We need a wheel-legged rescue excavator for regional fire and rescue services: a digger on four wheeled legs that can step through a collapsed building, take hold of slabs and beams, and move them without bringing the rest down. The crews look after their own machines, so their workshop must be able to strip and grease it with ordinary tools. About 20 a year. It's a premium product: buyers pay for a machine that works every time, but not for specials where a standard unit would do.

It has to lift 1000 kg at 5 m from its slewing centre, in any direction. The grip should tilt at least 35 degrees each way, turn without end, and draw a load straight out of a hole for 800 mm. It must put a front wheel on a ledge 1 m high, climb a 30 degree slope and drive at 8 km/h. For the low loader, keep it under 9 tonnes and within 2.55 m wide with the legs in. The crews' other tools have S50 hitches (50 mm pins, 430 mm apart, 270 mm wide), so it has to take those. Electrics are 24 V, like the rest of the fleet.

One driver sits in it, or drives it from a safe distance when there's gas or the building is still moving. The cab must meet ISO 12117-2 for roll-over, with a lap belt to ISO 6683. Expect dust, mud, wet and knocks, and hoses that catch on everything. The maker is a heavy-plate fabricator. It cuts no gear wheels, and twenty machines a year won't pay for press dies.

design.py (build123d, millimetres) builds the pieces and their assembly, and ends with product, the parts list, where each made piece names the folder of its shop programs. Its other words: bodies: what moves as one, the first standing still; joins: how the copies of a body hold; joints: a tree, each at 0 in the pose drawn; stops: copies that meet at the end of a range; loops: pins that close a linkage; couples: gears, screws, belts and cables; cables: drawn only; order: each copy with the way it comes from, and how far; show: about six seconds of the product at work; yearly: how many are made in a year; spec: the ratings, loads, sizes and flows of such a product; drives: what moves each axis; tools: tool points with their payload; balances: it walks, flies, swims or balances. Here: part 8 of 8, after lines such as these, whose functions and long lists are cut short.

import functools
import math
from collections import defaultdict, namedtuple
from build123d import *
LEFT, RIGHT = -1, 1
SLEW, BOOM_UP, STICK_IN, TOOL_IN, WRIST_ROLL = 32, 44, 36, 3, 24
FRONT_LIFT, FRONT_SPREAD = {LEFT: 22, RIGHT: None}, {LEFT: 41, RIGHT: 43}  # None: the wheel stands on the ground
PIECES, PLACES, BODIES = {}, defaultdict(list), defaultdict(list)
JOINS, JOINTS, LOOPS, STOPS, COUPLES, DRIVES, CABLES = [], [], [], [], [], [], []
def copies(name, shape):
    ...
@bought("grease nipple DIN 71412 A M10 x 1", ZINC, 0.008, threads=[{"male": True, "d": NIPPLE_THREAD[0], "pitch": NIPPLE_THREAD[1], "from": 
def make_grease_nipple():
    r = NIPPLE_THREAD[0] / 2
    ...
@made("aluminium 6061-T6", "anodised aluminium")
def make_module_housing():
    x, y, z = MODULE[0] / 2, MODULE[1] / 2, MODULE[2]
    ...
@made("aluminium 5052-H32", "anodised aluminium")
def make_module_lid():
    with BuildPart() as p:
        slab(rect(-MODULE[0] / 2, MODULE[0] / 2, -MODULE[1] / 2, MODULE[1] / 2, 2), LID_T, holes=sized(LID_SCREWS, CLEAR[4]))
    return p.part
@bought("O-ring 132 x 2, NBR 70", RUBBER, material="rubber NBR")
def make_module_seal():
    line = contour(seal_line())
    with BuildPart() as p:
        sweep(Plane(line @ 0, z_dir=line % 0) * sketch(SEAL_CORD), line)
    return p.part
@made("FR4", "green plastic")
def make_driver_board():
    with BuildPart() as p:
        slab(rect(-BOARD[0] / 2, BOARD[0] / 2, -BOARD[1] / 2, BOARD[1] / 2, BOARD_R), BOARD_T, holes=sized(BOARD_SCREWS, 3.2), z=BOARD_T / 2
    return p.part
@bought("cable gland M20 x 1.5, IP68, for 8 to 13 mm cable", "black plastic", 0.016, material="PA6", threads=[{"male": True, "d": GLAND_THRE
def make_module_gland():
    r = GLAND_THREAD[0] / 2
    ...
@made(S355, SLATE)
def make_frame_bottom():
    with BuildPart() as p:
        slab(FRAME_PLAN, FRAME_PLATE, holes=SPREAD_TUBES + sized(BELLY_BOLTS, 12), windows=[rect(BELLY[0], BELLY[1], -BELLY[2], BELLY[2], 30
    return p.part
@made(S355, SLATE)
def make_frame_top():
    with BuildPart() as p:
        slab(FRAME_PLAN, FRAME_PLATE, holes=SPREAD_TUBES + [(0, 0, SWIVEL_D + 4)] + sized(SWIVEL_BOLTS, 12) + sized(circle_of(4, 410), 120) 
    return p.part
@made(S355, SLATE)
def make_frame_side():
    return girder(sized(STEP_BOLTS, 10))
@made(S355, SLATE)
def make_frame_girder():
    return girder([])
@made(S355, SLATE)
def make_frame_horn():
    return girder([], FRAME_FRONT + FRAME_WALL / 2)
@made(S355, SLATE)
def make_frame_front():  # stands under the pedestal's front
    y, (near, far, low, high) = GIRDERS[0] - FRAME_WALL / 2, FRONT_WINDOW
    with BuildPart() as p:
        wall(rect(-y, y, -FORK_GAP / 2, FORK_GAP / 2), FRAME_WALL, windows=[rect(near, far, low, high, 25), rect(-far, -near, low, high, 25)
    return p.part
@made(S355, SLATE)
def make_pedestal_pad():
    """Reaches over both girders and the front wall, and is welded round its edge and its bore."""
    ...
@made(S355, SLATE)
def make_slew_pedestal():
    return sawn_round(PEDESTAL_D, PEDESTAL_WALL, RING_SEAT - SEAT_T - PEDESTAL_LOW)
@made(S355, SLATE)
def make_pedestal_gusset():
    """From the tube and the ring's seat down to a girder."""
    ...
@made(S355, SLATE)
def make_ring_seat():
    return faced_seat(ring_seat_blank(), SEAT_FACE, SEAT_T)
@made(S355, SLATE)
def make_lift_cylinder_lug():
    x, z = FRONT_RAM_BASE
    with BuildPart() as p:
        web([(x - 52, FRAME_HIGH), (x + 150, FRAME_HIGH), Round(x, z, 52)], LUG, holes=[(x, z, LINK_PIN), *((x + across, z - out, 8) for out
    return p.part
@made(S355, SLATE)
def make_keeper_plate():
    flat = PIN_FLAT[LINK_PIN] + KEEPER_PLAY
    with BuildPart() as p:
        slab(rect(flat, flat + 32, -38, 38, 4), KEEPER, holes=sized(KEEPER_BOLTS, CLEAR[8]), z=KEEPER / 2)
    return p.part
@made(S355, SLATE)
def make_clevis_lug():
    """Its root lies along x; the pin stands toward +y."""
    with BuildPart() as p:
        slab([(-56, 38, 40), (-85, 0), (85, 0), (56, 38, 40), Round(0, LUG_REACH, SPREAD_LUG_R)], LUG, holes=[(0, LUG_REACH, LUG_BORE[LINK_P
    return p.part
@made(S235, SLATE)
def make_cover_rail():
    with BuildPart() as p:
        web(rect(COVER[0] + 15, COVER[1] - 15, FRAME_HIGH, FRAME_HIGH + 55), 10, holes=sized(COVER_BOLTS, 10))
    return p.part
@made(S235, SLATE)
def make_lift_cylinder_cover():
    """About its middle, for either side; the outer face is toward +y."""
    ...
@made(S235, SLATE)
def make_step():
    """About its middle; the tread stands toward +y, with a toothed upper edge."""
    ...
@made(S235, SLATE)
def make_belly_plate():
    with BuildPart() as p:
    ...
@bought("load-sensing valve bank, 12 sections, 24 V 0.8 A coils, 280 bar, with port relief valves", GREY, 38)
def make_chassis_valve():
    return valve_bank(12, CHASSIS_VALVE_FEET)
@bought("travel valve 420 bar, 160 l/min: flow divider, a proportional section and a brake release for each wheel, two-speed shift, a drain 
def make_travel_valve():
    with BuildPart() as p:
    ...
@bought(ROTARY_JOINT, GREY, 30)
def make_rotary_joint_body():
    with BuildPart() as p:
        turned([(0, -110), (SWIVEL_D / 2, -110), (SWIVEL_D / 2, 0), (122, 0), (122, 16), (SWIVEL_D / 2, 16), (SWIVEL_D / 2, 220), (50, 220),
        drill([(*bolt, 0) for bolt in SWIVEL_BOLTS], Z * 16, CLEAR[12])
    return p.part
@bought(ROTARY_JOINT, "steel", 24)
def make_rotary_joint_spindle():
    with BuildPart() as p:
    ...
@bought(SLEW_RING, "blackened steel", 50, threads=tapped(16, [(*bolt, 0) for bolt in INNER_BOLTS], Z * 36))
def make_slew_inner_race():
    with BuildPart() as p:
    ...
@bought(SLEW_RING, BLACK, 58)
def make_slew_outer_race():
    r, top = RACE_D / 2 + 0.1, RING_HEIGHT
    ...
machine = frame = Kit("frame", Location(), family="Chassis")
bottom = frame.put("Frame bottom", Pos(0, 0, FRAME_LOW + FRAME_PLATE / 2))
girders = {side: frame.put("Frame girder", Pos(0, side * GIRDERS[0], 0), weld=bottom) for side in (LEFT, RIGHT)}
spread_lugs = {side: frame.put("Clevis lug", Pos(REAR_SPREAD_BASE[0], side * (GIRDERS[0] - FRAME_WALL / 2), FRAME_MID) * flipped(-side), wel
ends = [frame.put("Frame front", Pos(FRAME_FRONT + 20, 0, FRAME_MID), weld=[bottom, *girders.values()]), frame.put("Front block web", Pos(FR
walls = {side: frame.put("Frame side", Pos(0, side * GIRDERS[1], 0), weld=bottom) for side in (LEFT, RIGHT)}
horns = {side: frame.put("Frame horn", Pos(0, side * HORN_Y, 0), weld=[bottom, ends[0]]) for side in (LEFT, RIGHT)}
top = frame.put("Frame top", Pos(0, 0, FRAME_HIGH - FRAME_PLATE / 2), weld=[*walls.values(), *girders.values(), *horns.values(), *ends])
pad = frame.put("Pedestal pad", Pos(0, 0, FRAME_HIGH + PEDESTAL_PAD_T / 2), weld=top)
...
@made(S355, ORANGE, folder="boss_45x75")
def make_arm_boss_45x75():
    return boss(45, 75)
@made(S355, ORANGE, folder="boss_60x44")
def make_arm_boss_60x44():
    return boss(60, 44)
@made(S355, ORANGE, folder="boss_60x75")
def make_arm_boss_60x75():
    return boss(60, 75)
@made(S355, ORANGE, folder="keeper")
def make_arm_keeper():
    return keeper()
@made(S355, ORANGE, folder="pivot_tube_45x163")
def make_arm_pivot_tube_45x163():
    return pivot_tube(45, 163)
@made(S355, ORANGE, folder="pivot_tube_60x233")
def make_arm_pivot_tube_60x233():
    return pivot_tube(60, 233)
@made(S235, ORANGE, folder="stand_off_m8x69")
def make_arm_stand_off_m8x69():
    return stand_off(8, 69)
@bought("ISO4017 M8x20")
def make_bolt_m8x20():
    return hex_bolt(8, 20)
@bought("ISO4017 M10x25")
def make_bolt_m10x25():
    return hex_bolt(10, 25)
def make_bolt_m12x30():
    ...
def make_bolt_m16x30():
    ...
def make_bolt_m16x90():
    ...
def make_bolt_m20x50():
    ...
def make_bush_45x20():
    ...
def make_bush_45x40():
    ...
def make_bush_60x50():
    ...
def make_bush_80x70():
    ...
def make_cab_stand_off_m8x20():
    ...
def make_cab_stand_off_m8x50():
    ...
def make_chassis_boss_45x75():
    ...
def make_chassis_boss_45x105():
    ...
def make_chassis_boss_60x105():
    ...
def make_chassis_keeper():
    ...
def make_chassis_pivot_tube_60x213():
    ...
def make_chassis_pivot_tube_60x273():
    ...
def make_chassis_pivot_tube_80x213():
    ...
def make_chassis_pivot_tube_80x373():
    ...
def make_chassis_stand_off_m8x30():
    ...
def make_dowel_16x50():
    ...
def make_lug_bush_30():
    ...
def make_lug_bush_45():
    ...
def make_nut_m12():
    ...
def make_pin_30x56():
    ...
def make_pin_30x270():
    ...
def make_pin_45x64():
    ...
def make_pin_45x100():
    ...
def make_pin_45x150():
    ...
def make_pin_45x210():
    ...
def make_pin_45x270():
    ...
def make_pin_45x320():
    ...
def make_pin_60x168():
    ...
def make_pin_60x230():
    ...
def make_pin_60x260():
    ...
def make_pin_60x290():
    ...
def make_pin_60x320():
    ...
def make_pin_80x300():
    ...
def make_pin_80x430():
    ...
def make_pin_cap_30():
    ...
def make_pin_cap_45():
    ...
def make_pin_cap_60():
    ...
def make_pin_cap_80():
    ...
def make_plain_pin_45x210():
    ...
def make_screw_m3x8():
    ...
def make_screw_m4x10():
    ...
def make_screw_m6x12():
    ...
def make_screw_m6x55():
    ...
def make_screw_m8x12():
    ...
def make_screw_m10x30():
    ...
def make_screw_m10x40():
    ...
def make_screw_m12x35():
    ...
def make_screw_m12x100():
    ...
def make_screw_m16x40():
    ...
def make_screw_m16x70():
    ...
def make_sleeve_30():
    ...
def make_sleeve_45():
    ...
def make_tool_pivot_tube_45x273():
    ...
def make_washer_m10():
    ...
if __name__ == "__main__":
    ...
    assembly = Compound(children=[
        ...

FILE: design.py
        *copies("Bolt m12x30", make_bolt_m12x30()),  # Bolt m12x30
        *copies("Bolt m16x30", make_bolt_m16x30()),  # Bolt m16x30
        *copies("Bolt m16x90", make_bolt_m16x90()),  # Bolt m16x90
        *copies("Bolt m20x50", make_bolt_m20x50()),  # Bolt m20x50
        *copies("Bush 45x20", make_bush_45x20()),  # Bush 45x20
        *copies("Bush 45x40", make_bush_45x40()),  # Bush 45x40
        *copies("Bush 60x50", make_bush_60x50()),  # Bush 60x50
        *copies("Bush 80x70", make_bush_80x70()),  # Bush 80x70
        *copies("Cab stand off m8x20", make_cab_stand_off_m8x20()),  # Cab stand off m8x20
        *copies("Cab stand off m8x50", make_cab_stand_off_m8x50()),  # Cab stand off m8x50
        *copies("Chassis boss 45x75", make_chassis_boss_45x75()),  # Chassis boss 45x75
        *copies("Chassis boss 45x105", make_chassis_boss_45x105()),  # Chassis boss 45x105
        *copies("Chassis boss 60x105", make_chassis_boss_60x105()),  # Chassis boss 60x105
        *copies("Chassis keeper", make_chassis_keeper()),  # Chassis keeper
        *copies("Chassis pivot tube 60x213", make_chassis_pivot_tube_60x213()),  # Chassis pivot tube 60x213
        *copies("Chassis pivot tube 60x273", make_chassis_pivot_tube_60x273()),  # Chassis pivot tube 60x273
        *copies("Chassis pivot tube 80x213", make_chassis_pivot_tube_80x213()),  # Chassis pivot tube 80x213
        *copies("Chassis pivot tube 80x373", make_chassis_pivot_tube_80x373()),  # Chassis pivot tube 80x373
        *copies("Chassis stand off m8x30", make_chassis_stand_off_m8x30()),  # Chassis stand off m8x30
        *copies("Dowel 16x50", make_dowel_16x50()),  # Dowel 16x50
        *copies("Lug bush 30", make_lug_bush_30()),  # Lug bush 30
        *copies("Lug bush 45", make_lug_bush_45()),  # Lug bush 45
        *copies("Nut m12", make_nut_m12()),  # Nut m12
        *copies("Pin 30x56", make_pin_30x56()),  # Pin 30x56
        *copies("Pin 30x270", make_pin_30x270()),  # Pin 30x270
        *copies("Pin 45x64", make_pin_45x64()),  # Pin 45x64
        *copies("Pin 45x100", make_pin_45x100()),  # Pin 45x100
        *copies("Pin 45x150", make_pin_45x150()),  # Pin 45x150
        *copies("Pin 45x210", make_pin_45x210()),  # Pin 45x210
        *copies("Pin 45x270", make_pin_45x270()),  # Pin 45x270
        *copies("Pin 45x320", make_pin_45x320()),  # Pin 45x320
        *copies("Pin 60x168", make_pin_60x168()),  # Pin 60x168
        *copies("Pin 60x230", make_pin_60x230()),  # Pin 60x230
        *copies("Pin 60x260", make_pin_60x260()),  # Pin 60x260
        *copies("Pin 60x290", make_pin_60x290()),  # Pin 60x290
        *copies("Pin 60x320", make_pin_60x320()),  # Pin 60x320
        *copies("Pin 80x300", make_pin_80x300()),  # Pin 80x300
        *copies("Pin 80x430", make_pin_80x430()),  # Pin 80x430
        *copies("Pin cap 30", make_pin_cap_30()),  # Pin cap 30
        *copies("Pin cap 45", make_pin_cap_45()),  # Pin cap 45
        *copies("Pin cap 60", make_pin_cap_60()),  # Pin cap 60
        *copies("Pin cap 80", make_pin_cap_80()),  # Pin cap 80
        *copies("Plain pin 45x210", make_plain_pin_45x210()),  # Plain pin 45x210
        *copies("Screw m3x8", make_screw_m3x8()),  # Screw m3x8
        *copies("Screw m4x10", make_screw_m4x10()),  # Screw m4x10
        *copies("Screw m6x12", make_screw_m6x12()),  # Screw m6x12
        *copies("Screw m6x55", make_screw_m6x55()),  # Screw m6x55
        *copies("Screw m8x12", make_screw_m8x12()),  # Screw m8x12
        *copies("Screw m10x30", make_screw_m10x30()),  # Screw m10x30
        *copies("Screw m10x40", make_screw_m10x40()),  # Screw m10x40
        *copies("Screw m12x35", make_screw_m12x35()),  # Screw m12x35
        *copies("Screw m12x100", make_screw_m12x100()),  # Screw m12x100
        *copies("Screw m16x40", make_screw_m16x40()),  # Screw m16x40
        *copies("Screw m16x70", make_screw_m16x70()),  # Screw m16x70
        *copies("Sleeve 30", make_sleeve_30()),  # Sleeve 30
        *copies("Sleeve 45", make_sleeve_45()),  # Sleeve 45
        *copies("Tool pivot tube 45x273", make_tool_pivot_tube_45x273()),  # Tool pivot tube 45x273
        *copies("Washer m10", make_washer_m10()),  # Washer m10
    ])

JAWS_OPEN, JAWS_SHUT = ({name: angle for name in JAWS} for angle in (JAW_RANGE[1] - 5, 0))
SET_DOWN = round(lift_to_ground(FRONT_SPREAD[LEFT]) - FRONT_LIFT[LEFT], 1)

product = {
    "name": "Wheel-legged rescue excavator",
    "yearly": 20,

    "pieces": PIECES,
    "bodies": dict(BODIES),
    "joins": JOINS,
    "joints": JOINTS,  # the controller keeps the tool off the legs and the counterweight off a raised leg; each range is that of its joint alone
    "stops": STOPS,
    "loops": LOOPS,
    "couples": COUPLES,
    "drives": DRIVES,
    "tools": [{"on": tool_top, "at": tool.at(0, 0, JAW_PIVOT[1] - 200), "payload_kg": 1000}],
    # Supplies
    #   24 V main: two 12 V 70 Ah batteries in series and the 60 A alternator; isolator, then fuse box 100 A. The starter (4 kW) has its own 14 mm cable from the isolator, and returns by the engine's earth strap and the deck.
    #   24 V valves, a 15 A fuse for each module: fuse box, through the safety relay that the stop button and the lock lever open, and that the controller opens when the radio control's link or picture is lost; it drops the pilot shut-off valve and the four driver modules with their coils, the travel pump centres, and the brakes close by their springs.
    #   24 V logic, 10 A: controller, inertial sensor, driver's station (2 A), pedals, computer (2.5 A), rear camera (0.2 A).
    #   24 V heater, 10 A: the cab's blower (6 A), on its own lead from the fuse box.
    #   24 V roof, 15 A: camera head 2.5 A, sensor bar 4 A, work lamp 1.1 A, wiper 2 A, side cameras 0.6 A. Each has its own lead through the roof duct. 12 V 3 A for the radio comes from the computer's converter.
    #   5 V 0.2 A on each driver board, from its own regulator; a MOSFET at its input blocks reversed polarity.
    #   Oil: load-sensing pump 280 bar 139 l/min (cylinders, slew, wrist); travel pump 400 bar 156 l/min in a closed loop through the travel valve (wheel motors); charge pump 35 bar (spools, brake release and shift). The fan runs on the engine's belt.
    #   Drains: the pumps, all six motors, and the brakes' return from the travel valve and the pilot block reach the oil tank without back pressure, so the brakes close when their coils drop.
    # Drives, all on CAN; each module has a TVS array at both its bus plugs and 24 outputs, and each coil takes 0.8 A at most
    #   boom, stick, telescope, tool pitch, slew and the wrist's supply: main valve (14 coils); slew brake and pilot shut-off (2); travel pump's displacement, for direction and speed (2). Deck module; 10 mm cable from the controller. The slew encoder sits in the rotary joint.
    #   four legs' lift, spread and steering: chassis valve (24 coils), leg module. 12 mm cable to the slip ring (30 A), 10 mm below it to each of the two modules.
    #   four wheel motors (8 coils), their brakes (4), the shift (1) and the four speed pickups: travel valve, travel module.
    #   wrist tilt, wrist roll, tool lock, jaws: wrist valve (8 coils), wrist module; 12 mm cable from the fuse box along the arm. Oil for the lock and both jaws passes the swivel and the coupler. The roll encoder sits in the swivel.
    #   Each cylinder's stroke sensor (CAN, 20 mA), with any pressure sensors on the same lead, runs to its module in the sleeve of its hose; pickups and encoders take the module's 5 V.
    # Each electric cable carries its own return and bus cores, but for the battery, starter and alternator leads. The charge-air pipes are left off, and so is the driver's radio control with its screen, which is bought with each machine
    "cables": CABLES,
    "order": machine.steps,
    "balances": True,
    "show": [
        {"move": {"front left lift": SET_DOWN, "door": -DOOR_OPEN, "slew": -SLEW, "telescope": -500, **JAWS_OPEN}, "seconds": 1.3},
        {"move": {"boom": -14, "stick": -19, "telescope": -300, "tool pitch": 28, "wrist roll": 90}, "seconds": 1.3},
        {"move": JAWS_SHUT, "seconds": 0.6},
        {"move": {"boom": 5, "stick": -30, "telescope": 0, "slew": 30, "wrist tilt": 25, "wrist roll": 0}, "seconds": 1.5},
        {"move": {**JAWS_OPEN, "wrist tilt": 0}, "seconds": 0.5},
        {"move": {**{f"{name} spread": -20 for name in LEGS}, **{f"{name} steering": -20 for name in LEGS}, **{name: -120 for name, _ in WHEELS}}, "seconds": 1.3},
    ],
    "spec": {"grams": 8_000_000, "volts": 24},
}
